A regional transport operator wants to run trial air-taxi routes between small landing pads in towns. It needs a passenger quadcopter drone that carries two people with their bags and flies without a pilot. The cabin must come off, because the same cabin also travels by road on the operator's chassis. That chassis drives in from the side, takes the cabin from below and drives out again.

People board beside the lifting fans, so nobody may be able to reach a blade from the side. Ground crew must be able to cut all drive power with one push. No single failed supply, fuse, lead or relay coil may stop the fans in flight. If lift is lost, the whole aircraft must still come down at a survivable speed.

The maker is a light-aircraft firm with sheet-metal, machining, welding, woodworking, composite and electronics shops. Its suppliers mould, cast, forge, extrude, print, and sell aircraft and automation units.

| Item | Target or limit |
|---|---|
| Volume | 24 a year |
| Payload | 200 kg |
| Empty mass | 800 kg |
| Drive supply | 800 V |
| Landing pad | 9.5 x 9.5 m |
| Hangar door | 3.4 m high |
| Lift at full power | at least 1.2 times laden weight |
| Hover | 6 minutes in a flight |
| Range | 60 km at 40 m/s |
| Landing | 2 g, laden |
| Door sill | at most 750 mm above ground |
| Road chassis | bed moves between 300 and 500 mm above ground |
| Push on a closed door from inside | 500 N |
| Air temperature | -10 to 40 °C |
| Cost | 700,000 euros an aircraft, 300,000 euros of tooling in all |

The designer's answer:

**What the aircraft has to lift**

I size the loads at 1,162 kg: some 920 kg empty, 200 kg of payload and 40 kg of fuel. That starts above the 800 kg aim, in part for a reason given under the skins. The weight is 11.4 kN, or 2,850 N a corner. I design each corner for 3,800 N, which is 1.33 times hover. A 2 g landing puts 2 x 1,162 x 9.81 / 4 = 5,700 N on each of four feet, if they share it evenly.

**Four ducts that tilt**

Open rotors would leave the blades within reach, so each corner is a duct 2.0 m across and 580 mm deep. If the ducts stayed level in cruise, they would set 4 x 2.0 x 0.58 = 4.6 m² of wall against the wind, and a separate propeller would have to push it. Tilting them through 90° lets the same fans drive the aircraft forward.

The rear ducts stand 865 mm further out and 410 mm higher than the front ones. Their centres are then 957 mm apart seen from ahead, so the rear fans get some clean air but still partly sit in the front wash.

Each duct holds two six-blade rotors that turn in opposite senses, so their torques cancel at the struts. In hover a rotor takes 195 Nm at 1,560 rpm, or 255 kW for all eight. The direct-drive motors are rated at 200 Nm. Full thrust asks 195 x 1.33 = 260 Nm, which is exactly their peak.

**Power for six minutes of hover**

Hover draws 350 A at 800 V, or 280 kW. On batteries alone, six minutes takes 28 kWh: ten packs of 3.1 kWh and 22 kg, or 220 kg before any distance is flown. Four packs, a 200 kW turbogenerator, the tank and 40 kg of fuel weigh 209 kg and leave the cruise to the fuel. The packs then supply only 80 kW in hover.

**A cabin hung under a spine**

A cabin on top of the structure would put the sill far above 750 mm and out of the chassis's reach. So a narrow carrier straddles the cabin, whose underside lies 468 mm above ground.

This cuts the carrier's flanks away over the bay, and the shallow spine must take the bending. Two girders do it, each with 25 mm square longerons 190 mm apart and a 1 mm web, running from one wing box to the other. I estimate 6.9 kNm at the bay wall in a landing. That gives 6,900 / (2 x 0.19) = 18 kN a longeron, and 69 MPa on 264 mm². A weld in 6061 that is not heat treated again yields at about 110 MPa.

Four stainless hooks hold the cabin. Each cabin pin lies plumb under its hook's pivot, behind a 4 mm lip, so weight keeps the hook shut. A spring-applied bolt is the second lock. The chassis raises the cabin 5 mm, the bolts draw, the hooks swing, and the cabin sinks 155 mm.

**Carrying thrust from hub to wing box**

Three equal thin struts would send the thrust round the duct ring in torsion. Instead the strut in line with the wing has a 4 mm wall and leads straight to the tilt spindle. If it takes everything, its bending stress at the root block is 3,800 x 899 / 12,950 = 264 MPa. The 1.2 mm wall of the other two would reach 779 MPa there.

The wing spar is a tube of 120 x 4. At the rear box plate it sees 3,800 x 2,801 / 40,900 = 260 MPa. That is about the yield of 6061-T6, so spars, spindles and root struts are 7075-T6, which can't be welded and is bonded, pinned and screwed.

**Turning a duct**

The spindle runs in two tapered roller bearings 240 mm apart. The outer one carries 3,800 x 1,290 / 240, about 20 kN. A servo with a 100:1 reducer and a 60:20 spur stage gives 390 Nm, and 750 Nm at peak. The thrust line crosses the tilt axis. At 390 Nm it may wander 390 / 3,800 = 0.10 m before the drive is overloaded. Air moments during the change to cruise must be measured.

**Legs that fold into the flanks**

Fixed legs would drag, so each leg folds 152° into a slot. The ground pushes 438 mm outside the pivot, and the jack has a lever of 93.8 mm: 5,700 x 438 / 93.8 = 26.6 kN. A longer lever needs a longer stroke, but the jack already shrinks from 1,348 to 795 mm around a 705 mm barrel. So I keep the lever and buy a jack with a mechanical downlock for 70 kN. The sole is only 86 mm long and sits under the ankle. On the toe's tip the same landing would ask 42.8 kN.

**Skins, and what the cost aim decides**

Carbon sandwich would save mass, but moulds and lay-up hours for this many shapes don't suit 24 aircraft and the tooling limit. I use 5052 sheet, mostly 0.6 mm, pressed over simple forms. Shapes repeat to save forms: the wing section is symmetrical, so a right upper skin is also a left lower one, and duct skins are pressed in thirds.

Frames, ribs and plates are laser-cut, and round parts are turned. Blades are routed from spruce. The eight motor cowls are one PA6 moulding, 192 a year, with 1° of draft. Motors, actuators, bearings, power units, seats and a parachute rated for 1,200 kg are bought.

**Doors that swing in their own plane**

A door that swings outward needs room beside the pad. These turn upward by 70° about a corner. The 4 mm acrylic pane is held by metal at its rim and by 16 buttons, with 3 mm to grow in. Keepers and a claw hold the shut door against a shoulder. I estimate 177 Nm from the door's weight on a drive rated at 180 Nm. That is too close to count on, and wind comes on top. A finished door must be weighed, and a gas spring or a larger drive added if the sum with wind exceeds the rating.

**Leads and the stop circuit**

Motor, resolver and light leads pass through the torque tube and spindle. They twist by 90° over the tube, which is 0.84 m long at the front. Power, signal and bus leads run along the spine through bushed holes. Three flight computers are there to fly without a pilot; their software is still to be written and proven.

Two stop boards hold the contactors, one fed by a backup battery and one by a converter. Either is enough. The nose button has four contacts and opens both boards' relays.

**Building and servicing it**

The carrier is welded and painted, then gets its turbogenerator, parachute, loaded trays and hooks. Each corner follows: leg, spar, flap, and a duct built aside. The cabin rises in complete, and the outer skins come last. Lower flanks and the side, tail and nose hatches are screwed, and the other skins are bonded. The turbogenerator and the flap servos sit behind bonded skins that must be warmed and lifted, which is slow.

**Check against the brief**

The model below still lacks the changes that this table asks for, and the table's figures leave out their mass and the guards' loss of thrust. The changes for blades, failures, descent and the jacks' pins must go in before its release; empty mass waits for the operator's answer.

| Target | Verdict |
|---|---|
| 24 a year | to be worked out: the special tools are jigs, press and spinning forms, and a few moulding and extrusion tools, but the shop hours for each aircraft aren't counted yet |
| Payload 200 kg | met in the load cases; to be tested in flight |
| Empty mass 800 kg | missed: about 920 kg, in part the price of aluminium skins; carbon ones would save only some of the 120 kg. Does the operator accept this, and what the changes add to it? |
| 800 V | met: packs, generator, switch boxes, inverters and motors are all rated for 800 V |
| Pad 9.5 x 9.5 m | met: 8.23 x 8.27 m |
| Hangar door 3.4 m | met: 3.0 m |
| Lift 1.2 times weight | open until the changes are weighed: 1.33 by calculation as drawn, with neither motor torque nor supply current left over. Their mass and the guards may take only a tenth of that |
| Hover 6 minutes | to be worked out with the added mass: 8 of 12.4 kWh as drawn, but a tenth more weight would take (280 x 1.1^1.5 - 200) x 0.1 = 12.3 kWh |
| Range 60 km | to be tested |
| Landing 2 g | jack met: 26.6 kN, or 42.8 kN on the toe, against 70. With a factor of 1.5, a toe on a stone would bend the jack's pin for good, by estimate. So the 25 mm pin must become thicker, with its sleeves and the jack's eye to match. Leg to be tested |
| Sill 750 mm | met: 670 mm at the entrance |
| Chassis bed 300 to 500 mm | met: 318 to 473 mm. Driving in and out from the side is to be tested: the cabin has only 9 mm at each end between the bay walls, so the chassis needs guiding that closely, or the bay a wider gap |
| Door push 500 N | to be tested |
| -10 to 40 °C | met for the pane: 1,137 x 47e-6 x 50 = 2.7 mm of 3. Other units to be tested |
| Blades out of reach from the side | missed: the wall covers both rotors from the side, but its open ends are only 1.03 and 1.61 m above ground at the front ducts, and 1.44 and 2.02 m at the rear ones, so a hand can reach round them. The fans must stand still while people board, and both ends of each duct need a guard that keeps fingers off the blades. The lower one must hang below the duct, because the blades turn almost level with its foot |
| One push cuts power; no single failure stops the fans | met for the stop circuit by its layout, missed beyond it. A failed motor or resolver lead still stops its own rotor, a cut in the one bus lead along the spine leaves the rear fans without commands, and without the generator the packs give 224 kW, too little for the 280 kW of a laden hover. Each motor needs two windings, each with an inverter, motor lead and resolver signal of its own, sized so that the aircraft still hovers when one fails. A second bus must reach every inverter by another way, and the packs must give more than 350 / 4 = 87.5 A each, not 70, and hold enough charge to reach a pad and land: full ones now last 12.4 / 280 h, or 2.7 minutes, in hover |
| Survivable descent | to be tested; the parachute has only 38 kg in hand. The changes in this table add mass, so it must give way to one with a higher rating |
| Cost | not costed; prices, hours and tooling must be added up against both limits. Pressed sheet, repeated shapes, spruce blades and bought units serve it |

design.py (build123d, millimetres) builds the pieces and their assembly, and ends with product, the parts list, where each made piece names the folder of its shop programs. Its other words: bodies: what moves as one, the first standing still; joins: how the copies of a body hold; joints: a tree, each at 0 in the pose drawn; stops: copies that meet at the end of a range; loops: pins that close a linkage; couples: gears, screws, belts and cables; cables: drawn only; order: each copy with the way it comes from, and how far; show: about six seconds of the product at work; yearly: how many are made in a year; spec: the ratings, loads, sizes and flows of such a product; drives: what moves each axis; tools: tool points with their payload; balances: it walks, flies, swims or balances. Part 1 of 7:

FILE: design.py
"""Passenger drone: a carrier with four tilting ducted fans, and the cabin pod that it carries.
x points to starboard, y forward, z up."""
import math
from bisect import bisect
from collections import defaultdict, namedtuple
from functools import cache

from build123d import *


Path = namedtuple("Path", "start heading moves")  # moves: a straight length, or (radius, degrees to the left)
Drilled = namedtuple("Drilled", "at along d depth kind")  # kind: "plain", "ream", "tap", "blind", "blind ream" or "blind tap"
End = namedtuple("End", "x y z hull well leading flap hinge")
Frame = namedtuple("Frame", "hull y thick windows")
Flange = namedtuple("Flange", "plane long path")  # plane: x points outward from the start of the bend, y the way that it folds
Gap = namedtuple("Gap", "start stop middle wide")
Pad = namedtuple("Pad", "at size radius rake")
Unit = namedtuple("Unit", "wide long high screw")
AFT, AHEAD, UP, DOWN = (0, -1, 0), (0, 1, 0), (0, 0, 1), (0, 0, -1)

SKIN, DUCT_SKIN, FLAP_SKIN, CEILING_SKIN, BOND, SEAM = 0.6, 0.5, 0.5, 0.5, 0.1, 3
SHEAR_SKIN = 0.8  # the pod's sides and the wells' partitions
EDGE_BREAK = 0.3
FLANGE, FLANGE_BEND, RELIEF = 20, 5, 6  # the tall frames are flanged where the flanks are bonded to them
SPLICE, EDGE_SPLICE = (60, 30, 0.8), (22, 0.5)  # plates under the spine's seams; depth and wall of the strap inside a leading edge
LEAD_IN, BUTT = 0.5, 0.15  # a trimmed edge stands back by BUTT from what it meets
TIGHT = 0.03  # a seat for a dowel or a bearing ring is so much tighter than its size; bushes are sold oversize
PITCH = {3: 0.5, 4: 0.7, 5: 0.8, 6: 1, 8: 1.25, 10: 1.5, 12: 1.75, 16: 2}
CLEAR = {3: 3.4, 4: 4.5, 5: 5.5, 6: 6.6, 8: 9, 10: 11, 12: 13.5}

# ---- Carrier. Rows: y, keel, half width, waist, half width of the cowl, shoulder, top, fullness of the crown
HALF_WIDTH = 480
TAIL = ((-3776, 1265, 55, 2030, 205, 2340, 2550, 0.55), (-3745, 1235, 90, 2020, 235, 2340, 2585, 0.55),
        (-3650, 1190, 135, 2010, 255, 2335, 2612, 0.55), (-3400, 1105, 215, 2000, 280, 2320, 2635, 0.55),
        (-3000, 995, 320, 2000, 338, 2280, 2655, 0.55), (-2500, 905, 408, 2000, 405, 2210, 2680, 0.54),
        (-2000, 862, 462, 2000, 458, 2140, 2695, 0.52), (-1500, 850, HALF_WIDTH, 2000, HALF_WIDTH, 2080, 2690, 0.5),
        (-900, 850, HALF_WIDTH, 2000, HALF_WIDTH, 2080, 2680, 0.5))
FORE = ((-1500, 850, HALF_WIDTH, 2000, HALF_WIDTH, 2080, 2415, 0.63), (-600, 850, HALF_WIDTH, 2000, HALF_WIDTH, 2080, 2450, 0.63),
        (400, 850, HALF_WIDTH, 2000, HALF_WIDTH, 2080, 2470, 0.63), (1100, 850, HALF_WIDTH, 1990, HALF_WIDTH, 2070, 2475, 0.63),
        (1560, 850, HALF_WIDTH, 1950, HALF_WIDTH, 2030, 2465, 0.63), (2000, 850, 455, 1880, 455, 1970, 2435, 0.63),
        (2600, 860, 400, 1750, 400, 1850, 2325, 0.63), (3100, 880, 348, 1620, 348, 1710, 2170, 0.63),
        (3500, 905, 298, 1500, 298, 1580, 1990, 0.62), (3780, 935, 245, 1390, 245, 1460, 1810, 0.6),
        (3940, 975, 185, 1290, 185, 1350, 1610, 0.58), (4011, 1040, 115, 1240, 115, 1280, 1430, 0.55))
TAIL_END, NOSE_END, END_PLATE = TAIL[0][0] + 1, FORE[-1][0] - 1, 1.5
SKIN_FROM, SKIN_TO = TAIL_END + END_PLATE + BUTT, NOSE_END - END_PLATE - BUTT
SPINE_EDGE = ((-1500, 2318), (-540, 2358), (350, 2380), (1300, 2385), (2020, 2335), (2600, 2225), (3100, 2060), (3550, 1855), (3950, 1640))
SPINE_SEAM, CAP_SEAM = 690, 3020
SPLICES_Y = {"Shoulder": (-1040, -560, -100, 230, 560, 940, 1330), "Nose upper": (1710, 2160, 2410, 2730)}
CAP_WINDOWS, CAP_BAR, GLAZING, GLAZING_LAP = (3050, 3640), 140, 1.6, 20
SCOOP_TOP, SCOOP_RAKE, SCOOP_FLOOR, SCOOP_SEAM = (-1560, 2675), 41, 2240, -1300  # the cowl's front edge leans back from the upright
CHUTE_HATCH, CHUTE_HALF = (-330, 790), 215
SLOT_WIDE, SLOT_TOP, SLOT_INNER = 149, 2115, 290
EXHAUST_Z, EXHAUST_D, JET_PIPE_D, JET_PIPE_WALL = 2340, 370, 280, 0.4
NOZZLE, NOZZLE_GAP, PIPE_GAP = (150, 70), 60, 10  # the jet draws cool air into its pipe; an air gap parts the pipe from the frames
PIPE_BRACKET, PIPE_BOLT_R, PIPE_BRACKETS = (24, 30, 40, 1), 168, (90, 210, 330)  # wide, along the pipe, along the frame, thick
SPLITTER, SPLITTER_HIGH, SPLITTER_WALL = ((170, 12), (45, 35)), 310, 0.6  # each flank's two lengths, with their angles to the jet

# ---- Fin and rudder
FIN = tuple((y, keel, half, top - half - 60, half, top - half, top, 0.55) for y, keel, half, top in (
    (-4216, 1400, 6, 2990), (-3990, 1335, 28, 2992), (-3780, 1270, 45, 2994), (-3400, 1250, 45, 2996), (-2700, 1250, 45, 2998),
    (-2200, 1250, 45, 3000), (-1980, 1250, 45, 3000), (-1880, 1250, 45, 2995), (-1800, 1250, 45, 2950), (-1700, 1250, 45, 2840),
    (-1562, 1250, 45, 2682)))
FIN_EDGE, FIN_SPLIT, FIN_FORMERS = FIN[0][0] + 1, 2745, (-3000, -2200)
RUDDER_Y, RUDDER_R, RUDDER_CHORD, RUDDER_FOOT, RUDDER_HEAD, RUDDER_RISE = -3925, 32, 295, 1460, 2735, (35, 22)
FIN_POST = (50, 50, 2, 1330, 2900)  # wide, deep, wall, foot, head
TAIL_LIGHT = (16, 14, 220)

# ---- Wings. leading: (distance from the flank, leading edge ahead of the spar); flap: root, end of the nose, tip, where the tip turns square
REAR = End(3115, -2725, 1770, TAIL, -1570, ((80, 720), (350, 672), (800, 580), (1360, 445), (1800, 445)), (600, 1560, 1835, -345), -125)
FRONT = End(2250, 2725, 1360, FORE, 1920, ((80, 465), (250, 452), (480, 445), (900, 445)), (595, 905, 1080, -262), -172)
TRAILING, EDGE_R, WING_SLOPE = -345, 5, 0.18
STUB_LEADING = ((50, 412), (200, 428), (390, 445), (460, 445))
ROOT_FILLET, STUB_FILLET, FILLET_END = 90, 55, 62
TILT_SEAM, TILT_GAP, SLIVER_END = 1385, 4, 1052  # inboard of the duct's centre
SEAM_SLANT = (-94, -296)
HINGE_RIB, CONTROL_RIB, CONTROL_GAP, THIN_RIB = 4, 6, 4, 1.5
SPAR_D, SPAR_WALL, WING_CABLE_Y = 120, 4, -110

# ---- Panels that come off: the side hatches, two hatches to port for the upper trays and the turbine, and the lower flanks
SIDE_HATCH = ((-2690, 1570), (-2690, 1260), (-2300, 1110), (-1745, 1110), (-1745, 1690), (-1850, 1690), (-1930, 1570))
HATCH_Y = (2030, 2545)
TAIL_HATCH, NOSE_HATCH = (((fore * HATCH_Y[0], foot), (fore * HATCH_Y[1], foot), (fore * HATCH_Y[1], head), (fore * HATCH_Y[0], head))
                          for fore, foot, head in ((-1, 1945, 2470), (1, 1540, 1960)))
# Screws: y and z of a point on the panel's edge, and the way from there into the panel
PANEL_SCREWS = {"Side hatch": [(-2450, 1570, DOWN), (-2100, 1570, DOWN), (-2200, 1110, UP), (-1850, 1110, UP)],
                "Tail hatch": [(-y, z, into) for y, into in zip(HATCH_Y, (AFT, AHEAD)) for z in (1990, 2200, 2400)],
                "Nose hatch": [(y, z, into) for y, into in zip(HATCH_Y, (AHEAD, AFT)) for z in (1620, 1845)],
                "Tail lower": [(y, REAR.z, DOWN) for y in (-3500, -3250, -1810, -1380)], "Nose lower": [(y, FRONT.z, DOWN) for y in (1700, 2130, 3420, 3700)]}
BELLY_SCREWS, PANEL_TAB = {"Tail lower": (-3100, -2400, -1800), "Nose lower": (1700, 2400, 3100, 3600)}, (24, 56, 5)

# ---- Duct, about the point where the fan's axis crosses the tilt axis
THROAT, CROWN, DUCT_TOP, DUCT_FOOT, DUCT_BELLY = 897, 962, 250, -330, 2270
DUCT_INSIDE = Path((THROAT, DUCT_FOOT), 90, (DUCT_TOP - DUCT_FOOT - (CROWN - THROAT), (CROWN - THROAT, -89.7)))
DUCT_OUTSIDE = Path((CROWN, DUCT_TOP), 0, ((28, -65), (130, -25), (DUCT_BELLY, -12.5), (22, -77.5), 26.4))
DUCT_SECTOR = 119.98  # each skin is pressed in thirds, to fit the sheet
RING_SPARS, RING_THICK, DUCT_RIBS = (120, -180), 0.8, (-30, 0, 30)
FITTING_RIB, FITTING_SPAN = 2, (-240, 165)
STRUT_D, STRUT_WALL, ROOT_STRUT_WALL, STRUT_Z, STRUT_FROM, STRUT_ANGLES = 70, 1.2, 4, -80, 90, (180, 60, -60)
FAIRING_DEEP, FAIRING_NOSE, FAIRING_SKIN, FAIRING_SPAN = 132, 16, 1, (244, THROAT - 1)
CUFF, CUFF_WALL = ((165, 9), (186, 9), (212, 4), (240, 1.4), (262, 1.4)), 1.3  # rows: radius, and how far it stands off the fairing
CUFF_EAR, COWL_SCREW = (175, 44, 28), (23, 12)  # an ear's inner radius, height and half angle; a screw's angle from its strut and height
SOCKET, SOCKET_SCREWS, SOCKET_AT = (100, 84, 30), 60, THROAT + 2
STRUT_TO = SOCKET_AT + SOCKET[2]
ROOT_WAY, STRUT_WAY, WAY_D, WAY_HOLE = (922, 0), (962, STRUT_Z), 25, 28  # where the leads leave the root block and enter a strut: radius and height
LIGHT_Z, LIGHT_HIGH, LIGHT_THICK, LIGHT_ARC, BEACON_HIGH, BEACON_ARC, LIGHT_FEED = 45, 34, 4, 200, 46, 13, 97

# ---- Fan: two like motors back to back; heights count from the struts' plane
HUB_PLATE_D, HUB_PLATE, MOTOR_FOOT = 257.5, 6, SOCKET[0] / 2  # its rim centres the stator
MOTOR_SEAT = MOTOR_FOOT + HUB_PLATE
STATOR, STATOR_FOOT, MAGNETS, MAGNET_FOOT = (308, 258, 196, 48, 6), 41, (342, 310, 47), 45
TERMINAL = (80, 118, 44, 42)  # the stator's terminal box: from, to, wide, deep
DISC_Z, DISC_THICK, MAGNET_CIRCLE, PROP_CIRCLE = MAGNET_FOOT + MAGNETS[2], 4, 328, 101.6  # SAE No. 1 propeller flange
FAN_BEARING, FAN_BEARINGS_AT, FAN_NUT = (40, 68, 15), (66, 222), (40, 1.5, 58, 9)  # 7008 and KM8
AXLE_END, AXLE_CIRCLE, AXLE_PILOT = 252, 64, 46
HUB_FOOT, HUB_SPIGOT = 64, 78
RESOLVER = (90, 91, 130, 66, 16)  # rotor, bore, outside, foot, high
BLADE_Z, BLADES, TANG_NECK, TANG_HEAD, BLADE_PLATE, BLADE_PLATE_D, TANG_R = 215, 6, 34, 44, 6, 200, 88
BLADE_PHASE = (0, 25)
# Blade rows: radius, leading and trailing edge in plan, pitch, thickness, height of the edges, rake of the trailing edge toward the hub.
# Laden, it hovers at 1560 rpm and 195 Nm a rotor
BLADE = ((108, 25, -25, 0, TANG_NECK, TANG_NECK, 0), (150, 26, -26, 12, 30, 16, 0), (230, 34, -34, 29, 22, 5, 0), (360, 48, -50, 29, 17, 3, 5),
         (500, 63, -68, 23, 13, 2.5, 20), (650, 77, -86, 19, 10.5, 2.5, 42), (780, 78, -101, 16.5, 8.5, 2.5, 64), (887, 52, -111, 15.5, 6.5, 2.5, 85))
SPINNER_TIP, SPINNER_SKIN, COWL_WALL, DRAFT = 377, 0.8, 1.8, 1
SPINNER_R, SPINNER_NOSE, SPINNER_EYE = 101, 14, 2.5
SPINNER = Path((SPINNER_EYE, 0), 0, ((SPINNER_NOSE, -45), SPINNER_R - SPINNER_NOSE - SPINNER_EYE * math.sqrt(2), (SPINNER_R, -45), 10))
COWL_R, COWL_HIGH, COWL_NECK, COWL_BORE, COWL_SHOULDER, COWL_SLOPE, COWL_FACET = 181, 184, 101, 66, 100, 28, 9
VENTS, VENT, VENT_R, COWL_RIBS, COWL_RIB = 12, (44, 26), 137, (-20, 0, 20), (5, 21, 80)

# ---- Tilt joint; lengths count inboard from the duct's centre
ROOT_SPAN, SPINDLE_FACE, SPINDLE_FLANGE, SPINDLE_PILOT, SPINDLE_BORE, SPINDLE_BOLTS = (-128, 62), 969, (150, 16), (60, 6), 50, (76, 88)
TILT_BEARING, TILT_BEARINGS_AT, TILT_NUT, TILT_SEAL = (70, 100, 20), (1040, 1280), (70, 2, 92, 14), (80, 100, 10)  # 32914 and KM14
HOUSING_AT, SPAR_TIP, HOUSING_SCREWS_AT, SPINDLE_END, COUPLING_AT = 1025, 1035, (1071, 1089), 1370, 1350
TORQUE_D, TORQUE_WALL, TORQUE_INSET = 50, 3, 1325
BOX_PLATES, BOX_PLATE, OUTER_PLATE, BOX_WEB, BOX_HALF, BOX_SPAN = (140, 306), 6, 8, 2, 150, (-195, 140)
END_BUSH, END_CIRCLE, END_PILOT, END_PINS_AT, PLAIN_BEARING, SPAR_RING_BORE = 30, 92, 70, 15, (50, 55, 20), 88
MODULE, WHEEL_TEETH, PINION_TEETH, BACKLASH, WHEEL_AT, WHEEL_HUB, WHEEL_FACE, WHEEL_WEB = 3, 60, 20, 0.2, 88, (66, 20), 20, 6
GEAR_CENTRES = MODULE * (WHEEL_TEETH + PINION_TEETH) / 2
PINION_AT, PINION_FACE, DRIVE_SHAFT, DRIVE_KEY = 106, 24, 22, (6, 13.8)  # DIN 6885 key 6 x 6
TILT_DRIVE, TILT_DRIVE_CIRCLE, TILT_DRIVE_PILOT, PINION_WASHER = (90, 150), 72, 50, (28, 9, 3)  # DIN 440 washer
ENCODER = (156, 128, 8, 71, 17)  # the ring's outside, bore and height; the head's radius and length

# ---- Servo for flaps, rudder and hooks
SERVO, SERVO_EARS, SERVO_SHAFT, SERVO_FLAT, SERVO_HOLE, HINGE_PIN = (42, 120), 58, 12, (4.25, 10, 22), 14, (8, 16)
HINGE_BUSH, RUDDER_PIN = (8, 14, 4, 20, 3.8), 40  # bore, outside, long, flange, its thickness
RUDDER_SPACER = (12, 1.5, RUDDER_PIN - CONTROL_GAP - HINGE_RIB - CONTROL_RIB)  # outside, wall, long
COUPLING_PLAY, DRIVE_RIB_PLAY = 0.2, 0.035  # a side, on the servo's h7 flats; the drive ribs are broached, as free play would let flaps and rudder flutter

# ---- Legs. In a leg's own plane, x runs down the leg and y outward. Its pins are skewed, so it stands splayed fore or aft and folds upright into its slot
LEG_PIVOT, LEG_SPLAY, LEG_SKEW, LEG_FOLD, JACK_PIVOT = (350, 935), 27, 2.5, 152, (55, 1975)
KNEE, KNEE_R, BRACE_EYE, EYE_R, LEG_BACK, ANKLE = (280, 64), 23, (420, 10), 26, -36, (1000, -18)
LEG_PLATE, LEG_BEND, LEG_WEB, LEG_WEB_SPAN, LEG_WEB_WIDE, LEG_STAY = 6, 60, 3, (60, 945), 126, 9
HIP, WAIST, FORK = Gap(-40, 50, 0, 100), Gap(235, 560, 13, 34), Gap(955, 1025, 44, 84)  # where the rails run parallel
PIVOT_TUBE, PIVOT_BUSH, LEG_PIN, CHEEK, TRUNNION = (40, 132), (20, 23, 20, 30, 2), 20, 3, (32, 68.5, 83)
FOOT_SPAN, FOOT_WIDE, FOOT_PLATE, SOLE, TOE_PIN, BRACE = (745, 1055), 136, 9, 4, (975, 36), 16
SOLE_LONG = 86  # centred under the ankle
JACK, JACK_ROD, JACK_EYE, PIN_RUN_OUT, PIN_END = (64, 705), (40, 745), 71.6, 2.5, 18
DOWNLOCK, ROD_END = (76, 90), (32, 88)  # the lock's head on the barrel's nose, and the shank of the rod's eye: diameters and lengths
JACK_PIN, JACK_WASHER = 25, (37, 13, 3)  # DIN 9021 washer

# ---- Pod and its bay
POD_Y, POD_TOP, BAY_GAP, POD_SPLIT, POD_SIDE, WINDOW_X = 145, 2070, 9, 1300, 479, 645
POD = Path((0, POD_TOP), 0, (100, (12000, -2.8), 50, (1800, -17.2), 50, (140, -70), 1030, (300, -90)))
WINDOW = Path((0, 1918), 0, (100, (20000, -1.5), 50, (3000, -5.7), 50, (150, -82.8), 972, (170, -90)))
TUBE, TUBE_WALL, LONGERON_WALL, ROOF_BEAM_DEEP, ROOF_BEAM_WALL, HOOP_WALL = 25, 2, 3, 50, 2.5, 1.5
JAMB, JAMB_WIDE, DOOR_GAP, DOOR_SEAL, DOOR_TUBE, DOOR_INSET, PANE = 1.5, 80, 3, (8, 4), (20, 50, 1.2), 12, 4
PANE_TAPE = (10, 3)  # soft, so that the pane grows without bowing the door
PANE_GROWTH, PANE_PLAY, RETAINER = 3, 0.3, (20, 1.5)  # room at the pane's edges and over its face; leg and wall of the angle round its rim
RIM_RIVET, RIM_RIVET_EDGE = 3.2, 6.5
RIM_RIVETS = ((1, 0.1), (2, 0.5), (4, 0.5), (6, 0.3), (6, 0.75), (8, 0.15), (8, 0.45), (8, 0.75))  # which run of the window's outline, and how far along it
BUTTON, BUTTONS, BUTTON_PITCH, BUTTON_RIVET, CROSSBAR_TAPE = (9, 30, 2), 8, 280, 4, 15  # a pane button's shank, head and its thickness
KEEPER, KEEPERS_Y, KEEPERS_Z = (2, 60), (-150, -950), (1650, 1350)  # two under each door and two behind it
CLAW, CLAW_Z, JAMB_EAR = (2.5, 200), 1610, (24, 240)  # at the door's front edge
DOOR_PIVOT, DOOR_OPEN, DOOR_BOSS, DOOR_ARM = (870, 735), 70, 150, 2.5
ARM_POST, HAUNCH = 45, (500, 35, 3)  # half width of the arm's foot; its run along the sill, and its height at root and tip
DOOR_HUB_D, DOOR_HUB_BORE, DOOR_HUB_EYE, DOOR_HUB_FLOOR, DOOR_HUB_AT = 114, 108, 26, 8, 11
DOOR_DRIVE, DOOR_DRIVE_CIRCLE, DOOR_FLANGE, DOOR_CIRCLE, DOOR_SCREWS = (110, 110, 50), 92, 60, 46, 8
BAND = (2100, 186, 1.5, 1290)  # the display in each door: long, high, thick, height of its middle
CROSSBARS_APART = 210  # they are the dark edges of the display's band
HOOK_X, HOOK_Y, HOOK_Z, HOOK_DROP, HOOK_THICK, HOOK_OPEN, HOOK_PIN, HOOK_FRAME = 350, 900, 2190, 105, 12, 30, 16, 945
HOOK_JOURNAL, HOOK_FLATS, HOOK_PLAY, HOOK_LIP, CHEEK_GAP = 20, 16, 0.1, 4, 16
HOOK_BUSH, COUPLING = (HOOK_JOURNAL, 24, 5, 30, 1.7), (16, 12.5, 10, 23)  # the hook pin's head: long, its slot's depth, and the hole for the servo's tip
LOCK, LOCK_EARS, LOCK_EAR, LOCK_BOLT, LOCK_STROKE, LOCK_DROP = (26, 50), 48, 4, 10, 10, 42
POD_LIFT, POD_DROP = HOOK_LIP + 1, 150  # the road chassis lifts the pod's pins over the hooks' lips, so that the hooks turn free
ROOF_BEAM_Z, LUG, LUG_GAP, GUIDE_Z, GUIDE_D, PLUG_Y, PLUG_HOLE = 2009.5, 4, 16, 2075, 30, 55, 44
FLOOR_BEAMS, FLOOR, FLOOR_THICK, FLOOR_WINDOW = (-1020, -340, 340, 1020), (956, 2200), 1.2, (890, 650, 30)
SEAT_BOX, SEAT_BOX_AT, SEAT_BOX_NOSE, SEAT_X, SEAT_Y, SEAT_SCREWS = (900, 610, 205, 28, 1.5), 745, 70, 285, 900, (280, 240)
SEAT_PADS = {"cushion": Pad((0, -20, 72), (350, 600, 112), 50, -2), "thigh bolster": Pad((151, 45, 100), (70, 440, 112), 33, 3),
             "lumbar": Pad((0, 283, 235), (300, 330, 124), 40, 78), "shoulders": Pad((0, 366, 555), (340, 360, 108), 46, 74),
             "side bolster": Pad((152, 292, 365), (66, 470, 156), 31, 76), "headrest": Pad((0, 418, 835), (244, 260, 100), 45, 86)}
SEAT_SEAMS = (-110, -40, 30)  # across the shoulders' pad
CONSOLE, CONSOLE_HIGH, CONSOLE_SEAM, CONSOLE_Y = ((515, 1230, 184), (698, 1140, 132)), 345, 890, 840  # back, front and width at its foot and its top
CONSOLE_SCREWS, CUPS_Y, CUP = (100, (580, 790), (925, 1020)), (965, 1060), (72, 55)
SCREENS = {"Armrest screen": (84, 150, 4), "Console screen": (96, 320, 4)}
BIN_FRONT, BIN_HIGH, BIN_LEAN = -240, 430, 12
LINING, WALL_LINING = 1, (900, 960, 5)
ARMREST, ARMREST_SPAN = (515, 965, 90, 30), (640, 770, 1240)  # foot, top, width, radius; its back edge at the foot and the top, and its front edge
GUSSET, DRIVE_SEAT = 3, (80, 75, 108, 14)  # the seat's tube, bore, flange and its thickness

# ---- Airframe
GIRDER_X, GIRDER_Z, GIRDER_WEB, KEEL_X, KEEL_Z, KEEL_WALL = 242.5, (2137.5, 2327.5), 1, 130, 1005, 1.2
GIRDER_FALLS, GIRDER_END_Z, GIRDER_BEND, GIRDER_LAND = (10, 17), 2190, 150, 10  # past the wells it tapers to the rear and the front wing box
WEB_LAP = 7.5  # past the middle of a longeron
CLEAT = (25, 3, 40)  # leg, wall, long
PARTITION_LAND, PARTITION_UPRIGHT, PARTITION_LEG, PARTITION_BEND = (190, 265), 25, 1090, 2
PARTITION_FALL, PARTITION_SPLAY, WELL_STRIP = 37, 16.5, (30, -12)  # a well frame keeps a strip along each partition, outboard and inboard of it
STRINGER_END, TAIL_STRINGERS, NOSE_STRINGERS, NOSE_POST = 3774, (1400, 1980), (1150, 1650), (60, 1160)
TRUNK, TRUNK_HOLE, TAIL_LEAD = (130, 2115), 44, 1925
TRAY, TRAY_THICK, TRAY_LIP, TRAY_SCREWS, TRAY_SLOT, RAIL = (600, 570), 1.5, 25, (500, 544), (-217, 250, 46), (25, 5)
TRAY_LEVELS = {"Battery tray": -315, "Inverter tray": -50, "Power tray": 200}  # above the spar
TANK_LEVEL, AVIONICS_LEVEL = 1100, 1790
BATTERY, INVERTER, SWITCH_BOX = Unit(270, 400, 200, 6), Unit(125, 220, 85, 5), Unit(520, 200, 110, 5)
CONVERTER, COOLER, TANK, BACKUP = Unit(520, 140, 70, 5), Unit(260, 160, 120, 5), Unit(540, 340, 300, 6), Unit(180, 130, 120, 5)
HOOD, AIR_DUCT, AIR_DUCT_Z, GRILLE = (172, 1.2, 20), (100, 0.5), 118, (4, 24, 18)  # high, wall, spigot; diameter, wall; slots, their pitch and width
FILLER_AT, FILLER_CAP, FILLER_FLANGE, FILLER_NECK = (-1790, 1930), (56, 20), (80, 2), (38, 35)  # y and z on the port flank; diameters and lengths
CHUTE, CHUTE_Y, SENSOR = Unit(380, 900, 220, 6), 230, Unit(90, 70, 40, 4)
TURBINE, TURBINE_Y, TURBINE_FEET, BEARER_SCREWS = (320, 800), -2100, 500, 200
BOARD, BOARD_SCREWS, BOARDS_AT, STANDOFF, BOARD_COVER = (100, 80, 1.6), (90, 70), ((-130, 200), (0, 200), (130, 200), (0, 90), (130, 90)), 8, (420, 230, 45, 20, 1)
FORMER_Y, FRAME_THIN, FRAME_THICK, TUBE_PLAY, CORRIDOR = 3350, 1, 1.5, 0.15, (340, -120)
ALTIMETER_Y, BUTTON_NUT = FORMER_Y + 1, (30, 22, 6)


# ======================================== Curves, outlines and holes ========================================
def sin(degrees):
    return math.sin(math.radians(degrees))


def cos(degrees):
    return math.cos(math.radians(degrees))


def tan(degrees):
    return math.tan(math.radians(degrees))


def trace(path, offset=0.0):
    """The lines and arcs of a path, moved to its left by offset."""
    at, heading, edges = Vector(path.start), path.heading, []
    for move in path.moves:
        along, left = Vector(cos(heading), sin(heading)), Vector(-sin(heading), cos(heading))
        if isinstance(move, tuple):
            radius, turn = move
            centre = at + left * math.copysign(radius, turn)
            edges.append(Edge.make_three_point_arc(*(centre + (at + left * offset - centre).rotate(Axis.Z, turn * k / 2) for k in range(3))))
            at, heading = centre + (at - centre).rotate(Axis.Z, turn), heading + turn
        else:
            edges.append(Edge.make_line(at + left * offset, at + left * offset + along * move))
            at += along * move
    return edges


def path_end(path, offset=0.0):
    return trace(path, offset)[-1] @ 1


def shifted(path, offset):
    """The same path, moved to its left."""
    moves = tuple((m[0] - math.copysign(1, m[1]) * offset, m[1]) if isinstance(m, tuple) else m for m in path.moves)
    return Path((path.start[0] - offset * sin(path.heading), path.start[1] + offset * cos(path.heading)), path.heading, moves)


def band(path, one, other):
    """The strip between two offsets of a path."""
    a, b = trace(path, one), trace(path, other)
    return upward(Face(Wire([*a, Edge.make_line(a[-1] @ 1, b[-1] @ 1), *b[::-1], Edge.make_line(b[0] @ 0, a[0] @ 0)])))


def upward(face):
    return face if face.normal_at().Z > 0 else -face


def to_middle(half):
    """A half outline, run on along the bottom to the middle."""
    return half._replace(moves=(*half.moves, path_end(half).X))


def loop(half, offset=0.0):
    """The closed, symmetric outline of the pod or its window."""
    top, *rest = half.moves
    whole = Path((-top, half.start[1]), 0, (2 * top, *rest, 2 * path_end(half).X, *rest[::-1]))
    return upward(Face(Wire(trace(whole, offset))))


def polygon(points):
    return upward(Face(Wire.make_polygon(points)))


def box(x0, x1, y0, y1, z0, z1):
    return Solid.make_box(x1 - x0, y1 - y0, z1 - z0, Plane((x0, y0, z0)))


def corners(wide, long):
    return [(i * wide / 2, k * long / 2) for i in (-1, 1) for k in (-1, 1)]


def bolt_circle(count, circle, z, d, depth, kind="plain", start=0, way=-1):
    angles = [start + k * 360 / count for k in range(count)]
    return [Drilled((circle / 2 * cos(a), circle / 2 * sin(a), z), (0, 0, way), d, depth, kind) for a in angles]


def radial_holes(angles, diameter, z, d, depth, kind="plain"):
    return [Drilled((diameter / 2 * cos(a), diameter / 2 * sin(a), z), (-cos(a), -sin(a), 0), d, depth, kind) for a in angles]


def holes_at(points, z, d, depth, kind="plain", way=-1):
    return [Drilled((x, y, z), (0, 0, way), d, depth, kind) for x, y in points]


def drill(holes):
    """Takes the holes out of the part being built. A blind thread has its tap drill three pitches deeper."""
    for hole in holes:
        mouth = Plane(Vector(hole.at) - Vector(hole.along), z_dir=hole.along)
        add(Solid.make_cylinder(hole.d / 2, hole.depth + 1 + 1.5 * (hole.kind == "blind ream"), mouth), mode=Mode.SUBTRACT)
        if hole.kind == "blind tap":
            add(Solid.make_cylinder(round(hole.d - PITCH[hole.d], 1) / 2, hole.depth + 1 + 3 * PITCH[hole.d], mouth), mode=Mode.SUBTRACT)


def contour(steps, z, sign):
    """(radius, z) along steps of (diameter, length), with a lead-in on each edge; sign is 1 outside and -1 in a bore."""
    points = []
    for k, (d, length) in enumerate(steps):
        before, after = (min(LEAD_IN, max(sign * (d - steps[i][0]) / 2, 0)) if 0 <= i < len(steps) else LEAD_IN for i in (k - 1, k + 1))
        points += [(d / 2 - sign * before, z), (d / 2, z + before), (d / 2, z + length - after), (d / 2 - sign * after, z + length)]
        z += length
    return [p for k, p in enumerate(points) if k == 0 or p != points[k - 1]]


def turn(outside, inside=(), z=0.0):
    """Adds the body of revolution with these steps to the part being built."""
    outer = contour(outside, z, 1)
    inner = contour(inside, z, -1) if inside else [(0, z), (0, outer[-1][1])]
    revolve(Plane.XZ * polygon(outer + inner[::-1]), Axis.Z)


def spin(path, wall):
    """Adds a spun shell: the wall lies to the right of the path."""
    revolve(Plane.XZ * band(path, 0, -wall), Axis.Z)


def bend(path, wall, wide):
    """Adds a bent sheet: the wall lies to the right of the path."""
    extrude(band(path, 0, -wall), wide / 2, both=True)


def bend_tube(path, deep, wide, wall):
    """Adds a rectangular tube that is bent along the path."""
    extrude(band(path, deep / 2, -deep / 2), wide / 2, both=True)
    extrude(band(path, deep / 2 - wall, wall - deep / 2), wide / 2 - wall, both=True, mode=Mode.SUBTRACT)


def square_tube(wide, high, wall, length):
    with BuildSketch() as section:
        Rectangle(wide, high)
        Rectangle(wide - 2 * wall, high - 2 * wall, mode=Mode.SUBTRACT)
    extrude(section.sketch, length)


def round_tube(outside, bore, length, z=0.0):
    with BuildSketch(Plane.XY.offset(z)) as section:
        Circle(outside / 2)
        if bore:
            Circle(bore / 2, mode=Mode.SUBTRACT)
    extrude(section.sketch, length)


def link(*eyes):
    """The outline stretched round circles of (x, y, radius), given counter-clockwise."""
    lines = []
    for (x0, y0, r0), (x1, y1, r1) in zip(eyes, eyes[1:] + eyes[:1]):
        way = Vector(x1 - x0, y1 - y0)
        out = way.normalized().rotate(Axis.Z, -math.degrees(math.acos((r0 - r1) / way.length)))
        lines.append((Vector(x0, y0) + out * r0, Vector(x1, y1) + out * r1))
    arcs = [Edge.make_tangent_arc(a[1], a[1] - a[0], b[0]) for a, b in zip(lines, lines[1:] + lines[:1])]
    return upward(Face(Wire([edge for line, arc in zip(lines, arcs) for edge in (Edge.make_line(*line), arc)])))


def slice_of(solid, plane):
    """The section of a solid, laid on XY."""
    cut = solid.intersect(Face.make_rect(9000, 9000, plane))
    return upward(plane.to_local_coords(max(cut.faces(), key=lambda face: face.area)))


def break_edges(part):
    """Both faces of a flat piece that hands meet."""
    faces = part.faces().filter_by(Plane.XY).sort_by(Axis.Z)
    chamfer(faces[0].edges() + faces[-1].edges(), EDGE_BREAK)


def depth_to(solid, start, along):
    """How far a ray runs to a solid's surface."""
    return min(depth for hit, _ in solid.find_intersection_points(Axis(start, along)) if (depth := (hit - Vector(start)).dot(Vector(along))) > 0)


def flange_along(room, plane, thick, side, a, b):
    """A flange that lies against the wall of a room, from a to b counter-clockwise round a web on the plane. It folds toward side, along the plane's z."""
    along, middle, length = (b - a).normalized(), (a + b) / 2 + Vector(0, 0, thick * (side < 0)), round((b - a).length - 1.5 * RELIEF)
    out, fold = along.rotate(Axis.Z, -90), Vector(0, 0, side)
    reach = lambda at: depth_to(room, plane.from_local_coords(at - out * 20), plane.from_local_coords(out) - plane.origin) - 20
    root, tip = (min(reach(middle + along * (k * length / 2) + fold * rise) for k in (-1, 0, 1)) for rise in (0, FLANGE))
    angle = math.ceil(900 - 10 * math.degrees(math.atan((tip - root) / FLANGE))) / 10
    setback = (FLANGE_BEND + thick) * tan(angle / 2)
    return Flange(Plane(middle + out * (root + 0.7 * BOND - setback), x_dir=out, z_dir=out.cross(fold)), length, Path((0, thick), 0, ((FLANGE_BEND, angle), FLANGE - setback)))


def fold_flanges(flanges, thick):
    """Notches the web being built, with a relief at each end of a bend, and adds its flanges."""
    if flanges:
        with BuildSketch() as notches:
            for plane, length, _ in flanges:
                with Locations(Pos(plane.origin.X, plane.origin.Y) * Rot(0, 0, math.degrees(math.atan2(plane.x_dir.Y, plane.x_dir.X)))):
                    Rectangle(30, length + RELIEF, align=(Align.MIN, Align.CENTER))
                    with Locations(*[(-RELIEF / 2, way * (length + RELIEF) / 2) for way in (1, -1)]):
                        RectangleRounded(30, RELIEF, 2, align=(Align.MIN, Align.CENTER))
        extrude(notches.sketch, thick, mode=Mode.SUBTRACT)
        add([Solid.extrude(plane.offset(-length / 2) * band(path, 0, -thick), plane.z_dir * length) for plane, length, path in flanges])


def and_opposite(run):
    """A run of points and its mirror image, both counter-clockwise."""
    return run, [(-x, y) for x, y in run[::-1]]


def mirrored(part, plane=Plane.YZ):
    with BuildPart() as other:
        mirror(part, plane)
    return other.part


# ======================================== Sculpted bodies ========================================
def row_at(rows, s):
    """The row at station s, on smooth curves that pass through the rows and never overshoot them."""
    rates = [[(v - u) / (b[0] - a[0]) for u, v in zip(a, b)] for a, b in zip(rows, rows[1:])]
    slopes = [rates[0], *([2 * p * q / (p + q) if p * q > 0 else 0 for p, q in zip(a, b)] for a, b in zip(rates, rates[1:])), rates[-1]]
    k = min(max(bisect([r[0] for r in rows], s) - 1, 0), len(rows) - 2)
    h = rows[k + 1][0] - rows[k][0]
    t = (s - rows[k][0]) / h
    return [(1 + 2 * t) * (1 - t) ** 2 * a + t * (1 - t) ** 2 * h * p + t * t * (3 - 2 * t) * b + t * t * (t - 1) * h * q
            for a, b, p, q in zip(rows[k], rows[k + 1], slopes[k], slopes[k + 1])]


def bezier(poles, t):
    while len(poles) > 1:
        poles = [a + (b - a) * t for a, b in zip(poles, poles[1:])]
    return poles[0]


def hull_curves(row):
    """Poles of the belly, neck and crown of one side of a hull section."""
    y, keel, side, waist, cowl, shoulder, top, full = row
    bilge, middle = min(200, 1.5 * side), (waist + shoulder) / 2
    curves = ([(0, keel), (0.8 * side, keel), (side, keel + 0.2 * bilge), (side, keel + bilge)],
              [(side, waist), (side, middle), (cowl, middle), (cowl, shoulder)],
              [(cowl, shoulder), (cowl, shoulder + full * (top - shoulder)), (full * cowl, top), (0, top)])
    return [[Vector(x, y, z) for x, z in curve] for curve in curves]


def hull_section(rows, y, wall):
    """The closed outline at y, wall inside the outer surface."""
    here, behind, ahead = (hull_curves(row_at(rows, y + step)) for step in (0, -0.5, 0.5))

    def point(k, t):
        along = (bezier(here[k], t + 1e-5) - bezier(here[k], t - 1e-5)).normalized()
        inward = Vector(-along.Z, 0, along.X)
        slope = (bezier(ahead[k], t) - bezier(behind[k], t)).dot(inward)
        return bezier(here[k], t) + inward * wall * math.hypot(1, slope)

    def curve(k, hand):
        points = [point(k, i / 4) for i in range(5)]
        ways = [(here[k][1] - here[k][0]) * 0.75, (here[k][3] - here[k][2]) * 0.75]
        flip = lambda v: Vector(hand * v.X, v.Y, v.Z)
        return [flip(p) for p in points], [flip(w) for w in ways]

    spline = lambda points, ways: Edge.make_spline(points, ways, parameters=list(range(len(points))), scale=False)
    (belly, neck, crown), (belly_l, neck_l, crown_l) = ([curve(k, hand) for k in range(3)] for hand in (1, -1))
    return Wire([spline(belly_l[0][:0:-1] + belly[0], [-belly_l[1][1], belly[1][1]]), Edge.make_line(belly[0][-1], neck[0][0]), spline(*neck),
                 spline(crown[0] + crown_l[0][-2::-1], [crown[1][0], -crown_l[1][0]]),
                 spline(neck_l[0][::-1], [-neck_l[1][1], -neck_l[1][0]]), Edge.make_line(neck_l[0][0], belly_l[0][-1])])


@cache
def hull(rows, wall=0.0):
    """The smooth solid through the rows, or the room that a wall leaves inside it."""
    stations = [a[0] + (b[0] - a[0]) * k / 3 for a, b in zip(rows, rows[1:]) for k in range(3)] + [rows[-1][0]]
    sections = [hull_section(rows, y, wall) for y in stations]
    runs = (sections[:7], sections[6:]) if rows is TAIL else (sections,)  # the tail's tight end is a loft of its own
    return Solid(Shell([Face(sections[0]), *(face for run in runs for face in Shell.make_loft(run).faces()), Face(sections[-1])])).fix()


def flank(rows, y):
    return row_at(rows, y)[2]


def half_width(rows, y, z):
    """Half the hull's width at a height."""
    points = [bezier(curve, k / 40) for curve in hull_curves(row_at(rows, y)) for k in range(41)]
    return next((a.X + (b.X - a.X) * (z - a.Z) / (b.Z - a.Z) for a, b in zip(points, points[1:]) if a.Z <= z < b.Z), 0)


def duct_radius(z):
    """The duct's outer radius at a height."""
    centre = trace(DUCT_OUTSIDE)[2].arc_center
    return centre.X + math.sqrt(DUCT_BELLY ** 2 - (z - centre.Y) ** 2)


def wing_half(y):
    """Half the wing's thickness behind the spar."""
    return EDGE_R * math.hypot(1, WING_SLOPE) + (y - TRAILING - EDGE_R) * WING_SLOPE


def wing_section(leading, grow, x_of):
    """The aerofoil, grown outward by grow; x_of(y, z) bends it to the wall that the wing leaves."""
    crest, high, lean = 0.45 * (leading - 260), wing_half(0), math.degrees(math.atan(WING_SLOPE))
    top, heel = high + WING_SLOPE * crest / 2, Vector(TRAILING + EDGE_R, 0)
    saddle = [Vector(0, high), Vector(crest / 2, top), Vector(crest, top)]
    nose = [Vector(crest, top), Vector(crest + 0.55 * (leading - crest), top), Vector(leading, 0.55 * top), Vector(leading, 0)]
    out = lambda poles, t: (bezier(poles, t + 1e-5) - bezier(poles, t - 1e-5)).normalized().rotate(Axis.Z, 90)
    stations = [(saddle, k / 3) for k in range(3)] + [(nose, k / 15) for k in range(16)]
    front = [bezier(poles, t) + out(poles, t) * grow for poles, t in stations]
    edge = [heel + Vector(-cos(a), sin(a)) * (EDGE_R + grow) for a in (0, 25, 50, 90 - lean)]
    flat = [edge[-1] + (front[0] - edge[-1]) * (k / 4) for k in range(5)]
    under = lambda points: [Vector(p.X, -p.Y) for p in points[::-1]]
    runs = ((front + under(front)[1:], range(2 * len(front) - 1)), (under(flat), range(5)),
            (under(edge) + edge[1:], range(7)), (flat, range(5)))
    return Wire([Edge.make_spline([Vector(x_of(p.X, p.Y), p.X, p.Y) for p in run], parameters=[float(t) for t in ts]) for run, ts in runs])


def wing_body(wall_at, way, rows, radius, wall):
    """A wing that leaves a wall with a fillet. wall_at(y, z) is the wall's x, way the direction of the span."""
    root, start = wall_at(0, 0), radius * sin(FILLET_END)
    follow = lambda d, share: lambda y, z: share * wall_at(y, z) + (1 - share) * root + way * d
    fillet_ = [wing_section(rows[0][1], radius - (radius + wall) * cos(a), follow(start - (radius + wall) * sin(a), 1)) for a in (72, 58, 44, 30, 15, 0)]
    span = [fillet_[-1], *(wing_section(leading, -wall, follow(d, 0)) for d, leading in rows[1:])]
    buried = wing_section(rows[0][1], radius - (radius + wall) * cos(72), follow(-180, 0))
    lofts = Shell.make_loft([buried, fillet_[0]], ruled=True), Shell.make_loft(fillet_), Shell.make_loft(span[:-1]), Shell.make_loft(span[-2:], ruled=True)
    solid = Solid(Shell([Face(buried), *(face for loft_ in lofts for face in loft_.faces()), Face(span[-1])]))
    return solid.fix()


@cache
def wing(end, wall=0.0):
    """The right wing, about the point where its spar crosses the middle of the carrier."""
    return wing_body(lambda y, z: flank(end.hull, end.y + y), 1, end.leading, ROOT_FILLET, wall)


@cache
def stub(wall=0.0):
    """The piece of wing that tilts with the right duct, about the duct's centre."""
    return wing_body(lambda y, z: -math.sqrt(duct_radius(z) ** 2 - y * y), -1, STUB_LEADING, STUB_FILLET, wall)


def fillet_edge(leading, radius, gap):
    """The prism along the span that trims a wing's skin where it comes within gap of the wall."""
    lean = math.degrees(math.asin((radius * sin(FILLET_END) - gap) / (radius + SKIN)))
    return Solid.extrude(Face(wing_section(leading[0][1], radius - (radius + SKIN) * cos(lean), lambda y, z: -2500)), (5000, 0, 0))


def seam_plan(gap):
    """What lies behind the tilt seam's slanting part, seen from above about the right duct's centre."""
    near, far = (y + gap for y in SEAM_SLANT)
    return polygon([(-TILT_SEAM - 20, near), (-TILT_SEAM, near), (-SLIVER_END + gap, far), (-SLIVER_END + gap, -500), (-TILT_SEAM - 20, -500)])


# ======================================== Carrier skins ========================================
# Each flank is split at its wing, because the sheet is 3000 x 1500 at most
BAY_HALF = path_end(POD._replace(moves=POD.moves[:6]), BAY_GAP).X


def scoop_y(z):
    return SCOOP_TOP[0] + (SCOOP_TOP[1] - z) * tan(SCOOP_RAKE)


def spine_region(drop=0.0):
    """The side view of the dark spine."""
    edge = Edge.make_spline([Vector(y, z - drop) for y, z in SPINE_EDGE])
    return upward(Face(Wire([edge, *Wire.make_polygon([edge @ 1, (SPINE_EDGE[-1][0], 3000), (SPINE_EDGE[0][0], 3000), edge @ 0], close=False).edges()])))


def bay_region():
    """The side view of the room for the pod."""
    return Pos(POD_Y, 0) * loop(POD._replace(moves=(*POD.moves[:6], 1500, POD.moves[7])), BAY_GAP)


def hatch_region(outline, grow=0.0):
    with BuildSketch() as region:
        add(polygon(outline))
        fillet(region.vertices(), 25)
        if grow:
            offset(amount=grow)
    return region.sketch


@cache
def panel_screws(name, hand):
    """A panel's screw holes, square to the skin, each with the way from the panel's edge to it. Along the belly the left panel is screwed to the right one."""
    rays = [((0, y, z), (hand, 0, 0), into) for y, z, into in PANEL_SCREWS[name]] + [((0, y, 1500), DOWN, (-1, 0, 0)) for y in BELLY_SCREWS.get(name, ()) if hand < 0]
    found = {}
    for start, ray, into in rays:
        hits = lambda inset: hull(TAIL if start[1] < 0 else FORE).find_intersection_points(Axis(Vector(start) + Vector(into) * inset, ray))
        (_, outward), (at, _) = (max(hits(inset), key=lambda hit: hit[0].dot(Vector(ray))) for inset in (0, PANEL_TAB[1] / 4))
        found[Drilled(tuple(at), tuple(-outward), CLEAR[5], 3, "plain")] = into
    return found


def screwed_panel(name, hand, right_blank):
    with BuildPart() as part:
        add(right_blank) if hand > 0 else mirror(right_blank, Plane.YZ)
        drill(panel_screws(name, hand))
    return part.part


def skin(rows, region, x0=0, x1=600):
    """Adds the part of a hull's skin that a side view covers."""
    extrude(Plane.YZ.offset(x0) * region, x1 - x0, dir=(1, 0, 0))
    add(hull(rows), mode=Mode.INTERSECT)
    add(hull(rows, SKIN), mode=Mode.SUBTRACT)

def flank_region(end, points, less=()):
    """A flank panel's side view, with its notches for spar and servo lead."""
    with BuildSketch() as region:
        add(polygon(points))
        add([bay_region(), *less], mode=Mode.SUBTRACT)
        with Locations((end.y, end.z)):
            Circle(SPAR_D / 2 + 3, mode=Mode.SUBTRACT)
        with Locations((end.y + WING_CABLE_Y, end.z)):
            Circle(12, mode=Mode.SUBTRACT)
    return region.sketch


def leg_slot(end):
    add(box(SLOT_INNER, 600, end.well - SLOT_WIDE / 2, end.well + SLOT_WIDE / 2, 500, SLOT_TOP), mode=Mode.SUBTRACT)


@cache
def make_tail_upper_right():
    with BuildPart() as part:
        skin(TAIL, flank_region(REAR, [(SKIN_FROM, REAR.z + BUTT), (scoop_y(1950), REAR.z + BUTT), (scoop_y(1950), 1950), (scoop_y(2800), 2800), (SKIN_FROM, 2800)]))
        leg_slot(REAR)
    return part.part


@cache
def tail_lower():
    with BuildPart() as part:
        skin(TAIL, flank_region(REAR, [(SKIN_FROM, 700), (-1000, 700), (-1000, REAR.z - BUTT), (SKIN_FROM, REAR.z - BUTT)], [hatch_region(SIDE_HATCH)]))
        leg_slot(REAR)
    return part.part


@cache
def hatch(rows, outline):
    with BuildPart() as part:
        skin(rows, hatch_region(outline, -SEAM))
    return part.part


@cache
def make_shoulder_right():
    front, back, floor, ahead = POD_Y + BAY_HALF, SCOOP_SEAM + 2 * BUTT, SCOOP_FLOOR - 2 * BUTT, 3 * BUTT
    with BuildSketch() as region:
        add(polygon([(scoop_y(1950) + ahead, 1950), (POD_Y, 1950), (front - 60, 1900), (front, 1900), (front, 2600), (back, 2600), (back, floor), (scoop_y(floor) + ahead, floor)]))
        add([bay_region(), spine_region(2 * BUTT)], mode=Mode.SUBTRACT)
    with BuildPart() as part:
        skin(FORE, region.sketch)
    return part.part


@cache
def make_nose_upper_right():
    back, foot, notch = POD_Y + BAY_HALF + 2 * BUTT, FRONT.z + BUTT, 1900 - 2 * BUTT
    with BuildPart() as part:
        skin(FORE, flank_region(FRONT, [(back - 60, foot), (SKIN_TO, foot), (SKIN_TO, 2600), (back, 2600), (back, notch), (back - 60, notch)], [spine_region(2 * BUTT)]))
        leg_slot(FRONT)
    return part.part


@cache
def nose_lower():
    with BuildPart() as part:
        skin(FORE, flank_region(FRONT, [(1200, 700), (SKIN_TO, 700), (SKIN_TO, FRONT.z - BUTT), (1200, FRONT.z - BUTT)]))
        leg_slot(FRONT)
        add(box(-1, SENSOR.wide / 2 - 10, ALTIMETER_Y, ALTIMETER_Y + SENSOR.high, 800, 1000), mode=Mode.SUBTRACT)  # the altimeter's window
    return part.part


def left_panel(right, opening):
    with BuildPart() as part:
        mirror(right, Plane.YZ)
        extrude(Plane.YZ * hatch_region(opening), 600, dir=(-1, 0, 0), mode=Mode.SUBTRACT)
    return part.part


def vented(panel, end):
    with BuildPart() as part:
        add(panel)
        extrude(Plane.YZ * grille(end), 600, dir=(-1, 0, 0), mode=Mode.SUBTRACT)
    return part.part


FILLER_HOLE = Drilled((-flank(TAIL, FILLER_AT[0]) - 2, *FILLER_AT), (1, 0, 0), FILLER_CAP[0] + 1, 6, "plain")


def make_tail_upper_left():
    with BuildPart() as part:
        add(left_panel(make_tail_upper_right(), TAIL_HATCH))
        drill([FILLER_HOLE])
    return part.part


def make_nose_upper_left():
    return vented(left_panel(make_nose_upper_right(), NOSE_HATCH), FRONT)


def make_shoulder_left():
    return mirrored(make_shoulder_right())


def make_tail_lower_right():
    return screwed_panel("Tail lower", 1, tail_lower())


def make_tail_lower_left():
    return screwed_panel("Tail lower", -1, tail_lower())


def make_nose_lower_right():
    return screwed_panel("Nose lower", 1, nose_lower())


def make_nose_lower_left():
    return screwed_panel("Nose lower", -1, nose_lower())


def make_side_hatch_right():
    return screwed_panel("Side hatch", 1, hatch(TAIL, SIDE_HATCH))


def make_side_hatch_left():
    return vented(screwed_panel("Side hatch", -1, hatch(TAIL, SIDE_HATCH)), REAR)


def make_tail_hatch():
    return screwed_panel("Tail hatch", -1, hatch(TAIL, TAIL_HATCH))


def make_nose_hatch():
    return screwed_panel("Nose hatch", -1, hatch(FORE, NOSE_HATCH))


def spine_between(y0, y1):
    return spine_region().intersect(polygon([(y0, 1000), (y1, 1000), (y1, 2900), (y0, 2900)])).faces()[0]


def chute_hatch_plan(grow):
    """The parachute hatch seen from above; it laps its two frames."""
    with BuildSketch(Plane.XY.offset(2300)) as plan:
        with Locations((0, sum(CHUTE_HATCH) / 2)):
            RectangleRounded(2 * (CHUTE_HALF + grow), CHUTE_HATCH[1] - CHUTE_HATCH[0] + 2 * (grow + 8), 60 + grow)
    return plan.sketch


def make_spine_cover_rear():
    back = REAR.well + SLOT_WIDE / 2 + FRAME_THIN + BUTT
    with BuildSketch() as region:
        add([spine_between(back, SPINE_SEAM - BUTT), polygon([(back, SCOOP_FLOOR), (SCOOP_SEAM, SCOOP_FLOOR), (SCOOP_SEAM, 2400), (back, 2400)])])
    with BuildPart() as part:
        skin(FORE, region.sketch, -600)
        extrude(chute_hatch_plan(SEAM), 300, mode=Mode.SUBTRACT)
    return part.part


def make_spine_cover_front():
    with BuildPart() as part:
        skin(FORE, spine_between(SPINE_SEAM + BUTT, CAP_SEAM), -600)
        extrude(chute_hatch_plan(SEAM), 300, mode=Mode.SUBTRACT)
    return part.part


def make_nose_cap():
    """The frame of the nose's glazing: a bow, a bar down the middle, and the tip."""
    with BuildPart() as part:
        skin(FORE, spine_between(CAP_SEAM + SEAM, SPINE_EDGE[-1][0] - 1), -600)
        with BuildSketch():
            with Locations(*both([(CAP_BAR / 2 + 150, sum(CAP_WINDOWS) / 2)])):
                RectangleRounded(300, long(CAP_WINDOWS), 25)
        extrude(amount=2400, mode=Mode.SUBTRACT)
    return part.part


GLAZING_ENDS = [Vector(0, y, row_at(SPINE_EDGE, y)[1] - GLAZING_LAP) for y in (CAP_WINDOWS[0] - 4 * GLAZING_LAP, CAP_WINDOWS[1] + GLAZING_LAP)]
GLAZING_RUN = GLAZING_ENDS[1] - GLAZING_ENDS[0]
GLAZING_PLANE = Plane(GLAZING_ENDS[0], x_dir=(1, 0, 0), z_dir=Vector(1, 0, 0).cross(GLAZING_RUN))


def glazing_foot(y):
    return GLAZING_ENDS[0].Z + (y - GLAZING_ENDS[0].Y) * GLAZING_RUN.Z / GLAZING_RUN.Y


def glazing_form(wall, beyond=0):
    """The crown of the nose, standing on the plane of the glazing's edges."""
    return box(-400, 400, -beyond, GLAZING_RUN.length + beyond, -beyond, 300).intersect(Location(GLAZING_PLANE).inverse() * hull(FORE, wall)).solids()[0]


def make_nose_glazing():
    """The satellite antenna looks out through it. It laps the cap, both flanks and the spine."""
    with BuildPart() as part:
        add(glazing_form(SKIN + BOND))
        add(glazing_form(SKIN + BOND + GLAZING, 10), mode=Mode.SUBTRACT)
    return part.part


@cache
def make_chute_door_right():
    with BuildPart() as part:
        skin(FORE, spine_between(CHUTE_HATCH[0] - 50, CHUTE_HATCH[1] + 50), SEAM / 2)
        extrude(chute_hatch_plan(0), 300, mode=Mode.INTERSECT)
    return part.part


def make_chute_door_left():
    return mirrored(make_chute_door_right())


def make_splice_plate():
    return plate(*SPLICE, corner=5)


PANEL_TAB_HOLES = holes_at([(0, PANEL_TAB[1] / 4)], PANEL_TAB[2], 5, PANEL_TAB[2], "tap")


def make_panel_tab():
    with BuildPart() as part:
        with BuildSketch():
            RectangleRounded(*PANEL_TAB[:2], 6)
        extrude(amount=PANEL_TAB[2])
        drill(PANEL_TAB_HOLES)
    return part.part


# ======================================== Fin ========================================
def rudder_region():
    """The side view of the rudder's opening."""
    front, back, gap = RUDDER_Y + RUDDER_R + 10, RUDDER_Y - RUDDER_CHORD, CONTROL_GAP
    return polygon([(front, RUDDER_FOOT - gap), (front, RUDDER_HEAD + gap), (RUDDER_Y, RUDDER_HEAD + gap), (back, RUDDER_HEAD + gap + RUDDER_RISE[1]),
                    (back, RUDDER_FOOT - gap + RUDDER_RISE[0] - 3), (RUDDER_Y - 25, RUDDER_FOOT - gap)])


@cache
def make_fin_skin_right():
    with BuildSketch() as region:
        add(polygon([(FIN_EDGE, FIN_SPLIT - 20), (RUDDER_Y, FIN_SPLIT - 20), (RUDDER_Y, FIN_SPLIT - 10), (TAIL_END + BUTT, FIN_SPLIT - 10), (TAIL_END + BUTT, 2560),
                     (SKIN_FROM + 2, 2560), (SKIN_FROM + 2, 2500), (FIN[-1][0] - 1, 2500), (FIN[-1][0] - 1, 3100), (FIN_EDGE, 3100)]))
        add(rudder_region(), mode=Mode.SUBTRACT)
    with BuildPart() as part:
        skin(FIN, region.sketch)
        add(hull(TAIL, -BUTT), mode=Mode.SUBTRACT)
        inside = Plane.YZ.offset(FIN[-1][2] - 2 * SKIN)
        extrude(inside * slice_of(hull(TAIL, -BUTT), inside), 3 * SKIN, mode=Mode.SUBTRACT)  # its foot is trimmed square
    return part.part


@cache
def make_fin_post_skin_right():
    front, head = TAIL_END - BUTT, FIN_SPLIT - 10 - 2 * BUTT
    with BuildSketch() as region:
        add(polygon([(FIN_EDGE, 1100), (front, 1100), (front, head), (RUDDER_Y, head), (RUDDER_Y, 2000), (FIN_EDGE, 2000)]))
        add(rudder_region(), mode=Mode.SUBTRACT)
    with BuildPart() as part:
        skin(FIN, region.sketch)
    return part.part


def make_fin_skin_left():
    return mirrored(make_fin_skin_right())


def make_fin_post_skin_left():
    return mirrored(make_fin_post_skin_right())


# ======================================== Wings ========================================
def flap_radius(end):
    return round(wing_half(end.hinge) / math.hypot(1, WING_SLOPE), 1)


def cove_y(end):
    return end.hinge + flap_radius(end) + 5


def flap_plan(end, gap):
    """The flap seen from above, grown by gap at its ends."""
    root, nose_end, tip, square = end.flap
    front = cove_y(end) - 8 if gap else 0
    slant = [(tip + 3 * gap, square)] if square > TRAILING else []
    return polygon([(root - gap, front), (root - gap, TRAILING - 1), (tip + 3 * gap, TRAILING - 1), *slant, (nose_end + gap, end.hinge + 4.5 * gap), (nose_end + gap, front)])


@cache
def wing_skin(end):
    """The upper skin of the right wing, which is also the lower skin of the left one."""
    with BuildPart() as part:
        add(box(200, end.x - TILT_SEAM, -600, 1000, -300, 300))
        extrude(Pos(end.x, 0, 0) * seam_plan(0), 300, both=True)
        add(box(0, end.x, -700, 1100, 0, 400), mode=Mode.INTERSECT)
        extrude(flap_plan(end, CONTROL_GAP), 200, both=True, mode=Mode.SUBTRACT)
        add(wing(end), mode=Mode.INTERSECT)
        add(wing(end, SKIN), mode=Mode.SUBTRACT)
        add(fillet_edge(end.leading, ROOT_FILLET, 4 * BOND), mode=Mode.INTERSECT)
    return part.part


def make_rear_wing_skin_a():
    return wing_skin(REAR)


def make_rear_wing_skin_b():
    return mirrored(wing_skin(REAR), Plane.XY)


def make_front_wing_skin_a():
    return wing_skin(FRONT)


def make_front_wing_skin_b():
    return mirrored(wing_skin(FRONT), Plane.XY)


def key_slot(hand):
    """Under a stub, the way to the two screws that hold the duct in its spar."""
    with BuildSketch() as slot:
        with Locations((-hand * sum(HOUSING_SCREWS_AT) / 2, 0)):
            SlotCenterToCenter(HOUSING_SCREWS_AT[1] - HOUSING_SCREWS_AT[0], 14)
    return slot.sketch


@cache
def stub_skin(z0, z1):
    with BuildPart() as part:
        add(box(-TILT_SEAM + TILT_GAP, -850, -600, 700, z0, z1))
        extrude(key_slot(1), -300, mode=Mode.SUBTRACT)
        extrude(seam_plan(TILT_GAP), 300, both=True, mode=Mode.SUBTRACT)
        add(stub(), mode=Mode.INTERSECT)
        add(stub(SKIN), mode=Mode.SUBTRACT)
        add(fillet_edge(STUB_LEADING, STUB_FILLET, BOND), mode=Mode.INTERSECT)
    return part.part


def make_stub_upper_right():
    return stub_skin(0, 200)


def make_stub_lower_right():
    return stub_skin(-200, 0)


def make_stub_upper_left():
    return mirrored(stub_skin(0, 200))


def make_stub_lower_left():
    return mirrored(stub_skin(-200, 0))


def control_path(radius, chord):
    """A flap or rudder skin about its hinge, trailing edge toward -x: one sheet, rolled round the nose."""
    lean = math.degrees(math.asin((radius - FLAP_SKIN - BOND) / chord))
    side = chord * cos(lean)
    start = Vector(-radius * sin(lean), radius * cos(lean)) - Vector(cos(lean), sin(lean)) * side
    return Path((start.X, start.Y), lean, (side, (radius, -180 - 2 * lean), side))


def flap_path(end):
    return control_path(flap_radius(end), end.hinge - TRAILING)


RUDDER = control_path(RUDDER_R, RUDDER_CHORD)


def flap_skin(end):
    """z runs along the hinge from the flap's root."""
    with BuildPart() as part:
        extrude(band(flap_path(end), 0, -FLAP_SKIN), end.flap[2] - end.flap[0])
        plan = Plane((-end.hinge, 0, -end.flap[0]), x_dir=(0, 0, 1), z_dir=(0, 1, 0)) * flap_plan(end, 0)
        extrude(plan, 100, both=True, mode=Mode.INTERSECT)
    return part.part


def make_rear_flap():
    return flap_skin(REAR)


def make_front_flap():
    return flap_skin(FRONT)


def make_rudder():
    """z runs down the hinge from the rudder's head."""
    long, back = RUDDER_HEAD - RUDDER_FOOT, -RUDDER_CHORD - 1
    side_view = polygon([(50, 0), (50, long), (-25, long), (back, long - RUDDER_RISE[0]), (back, -RUDDER_RISE[1]), (-25, 0)])
    with BuildPart() as part:
        extrude(Pos(0, 0, -50) * band(RUDDER, 0, -FLAP_SKIN), long + 100)
        extrude(Plane.XZ * side_view, 100, both=True, mode=Mode.INTERSECT)
    return part.part


# ======================================== Duct skins ========================================
LIGHT_HOLE = radial_holes([LIGHT_FEED - STRUT_ANGLES[1]], 2 * duct_radius(LIGHT_Z), LIGHT_Z, 8, 4)
SPINDLE_HOLE = radial_holes([0], 2 * duct_radius(SPINDLE_FLANGE[0] / 2), 0, SPINDLE_FLANGE[0] + 4, 16)
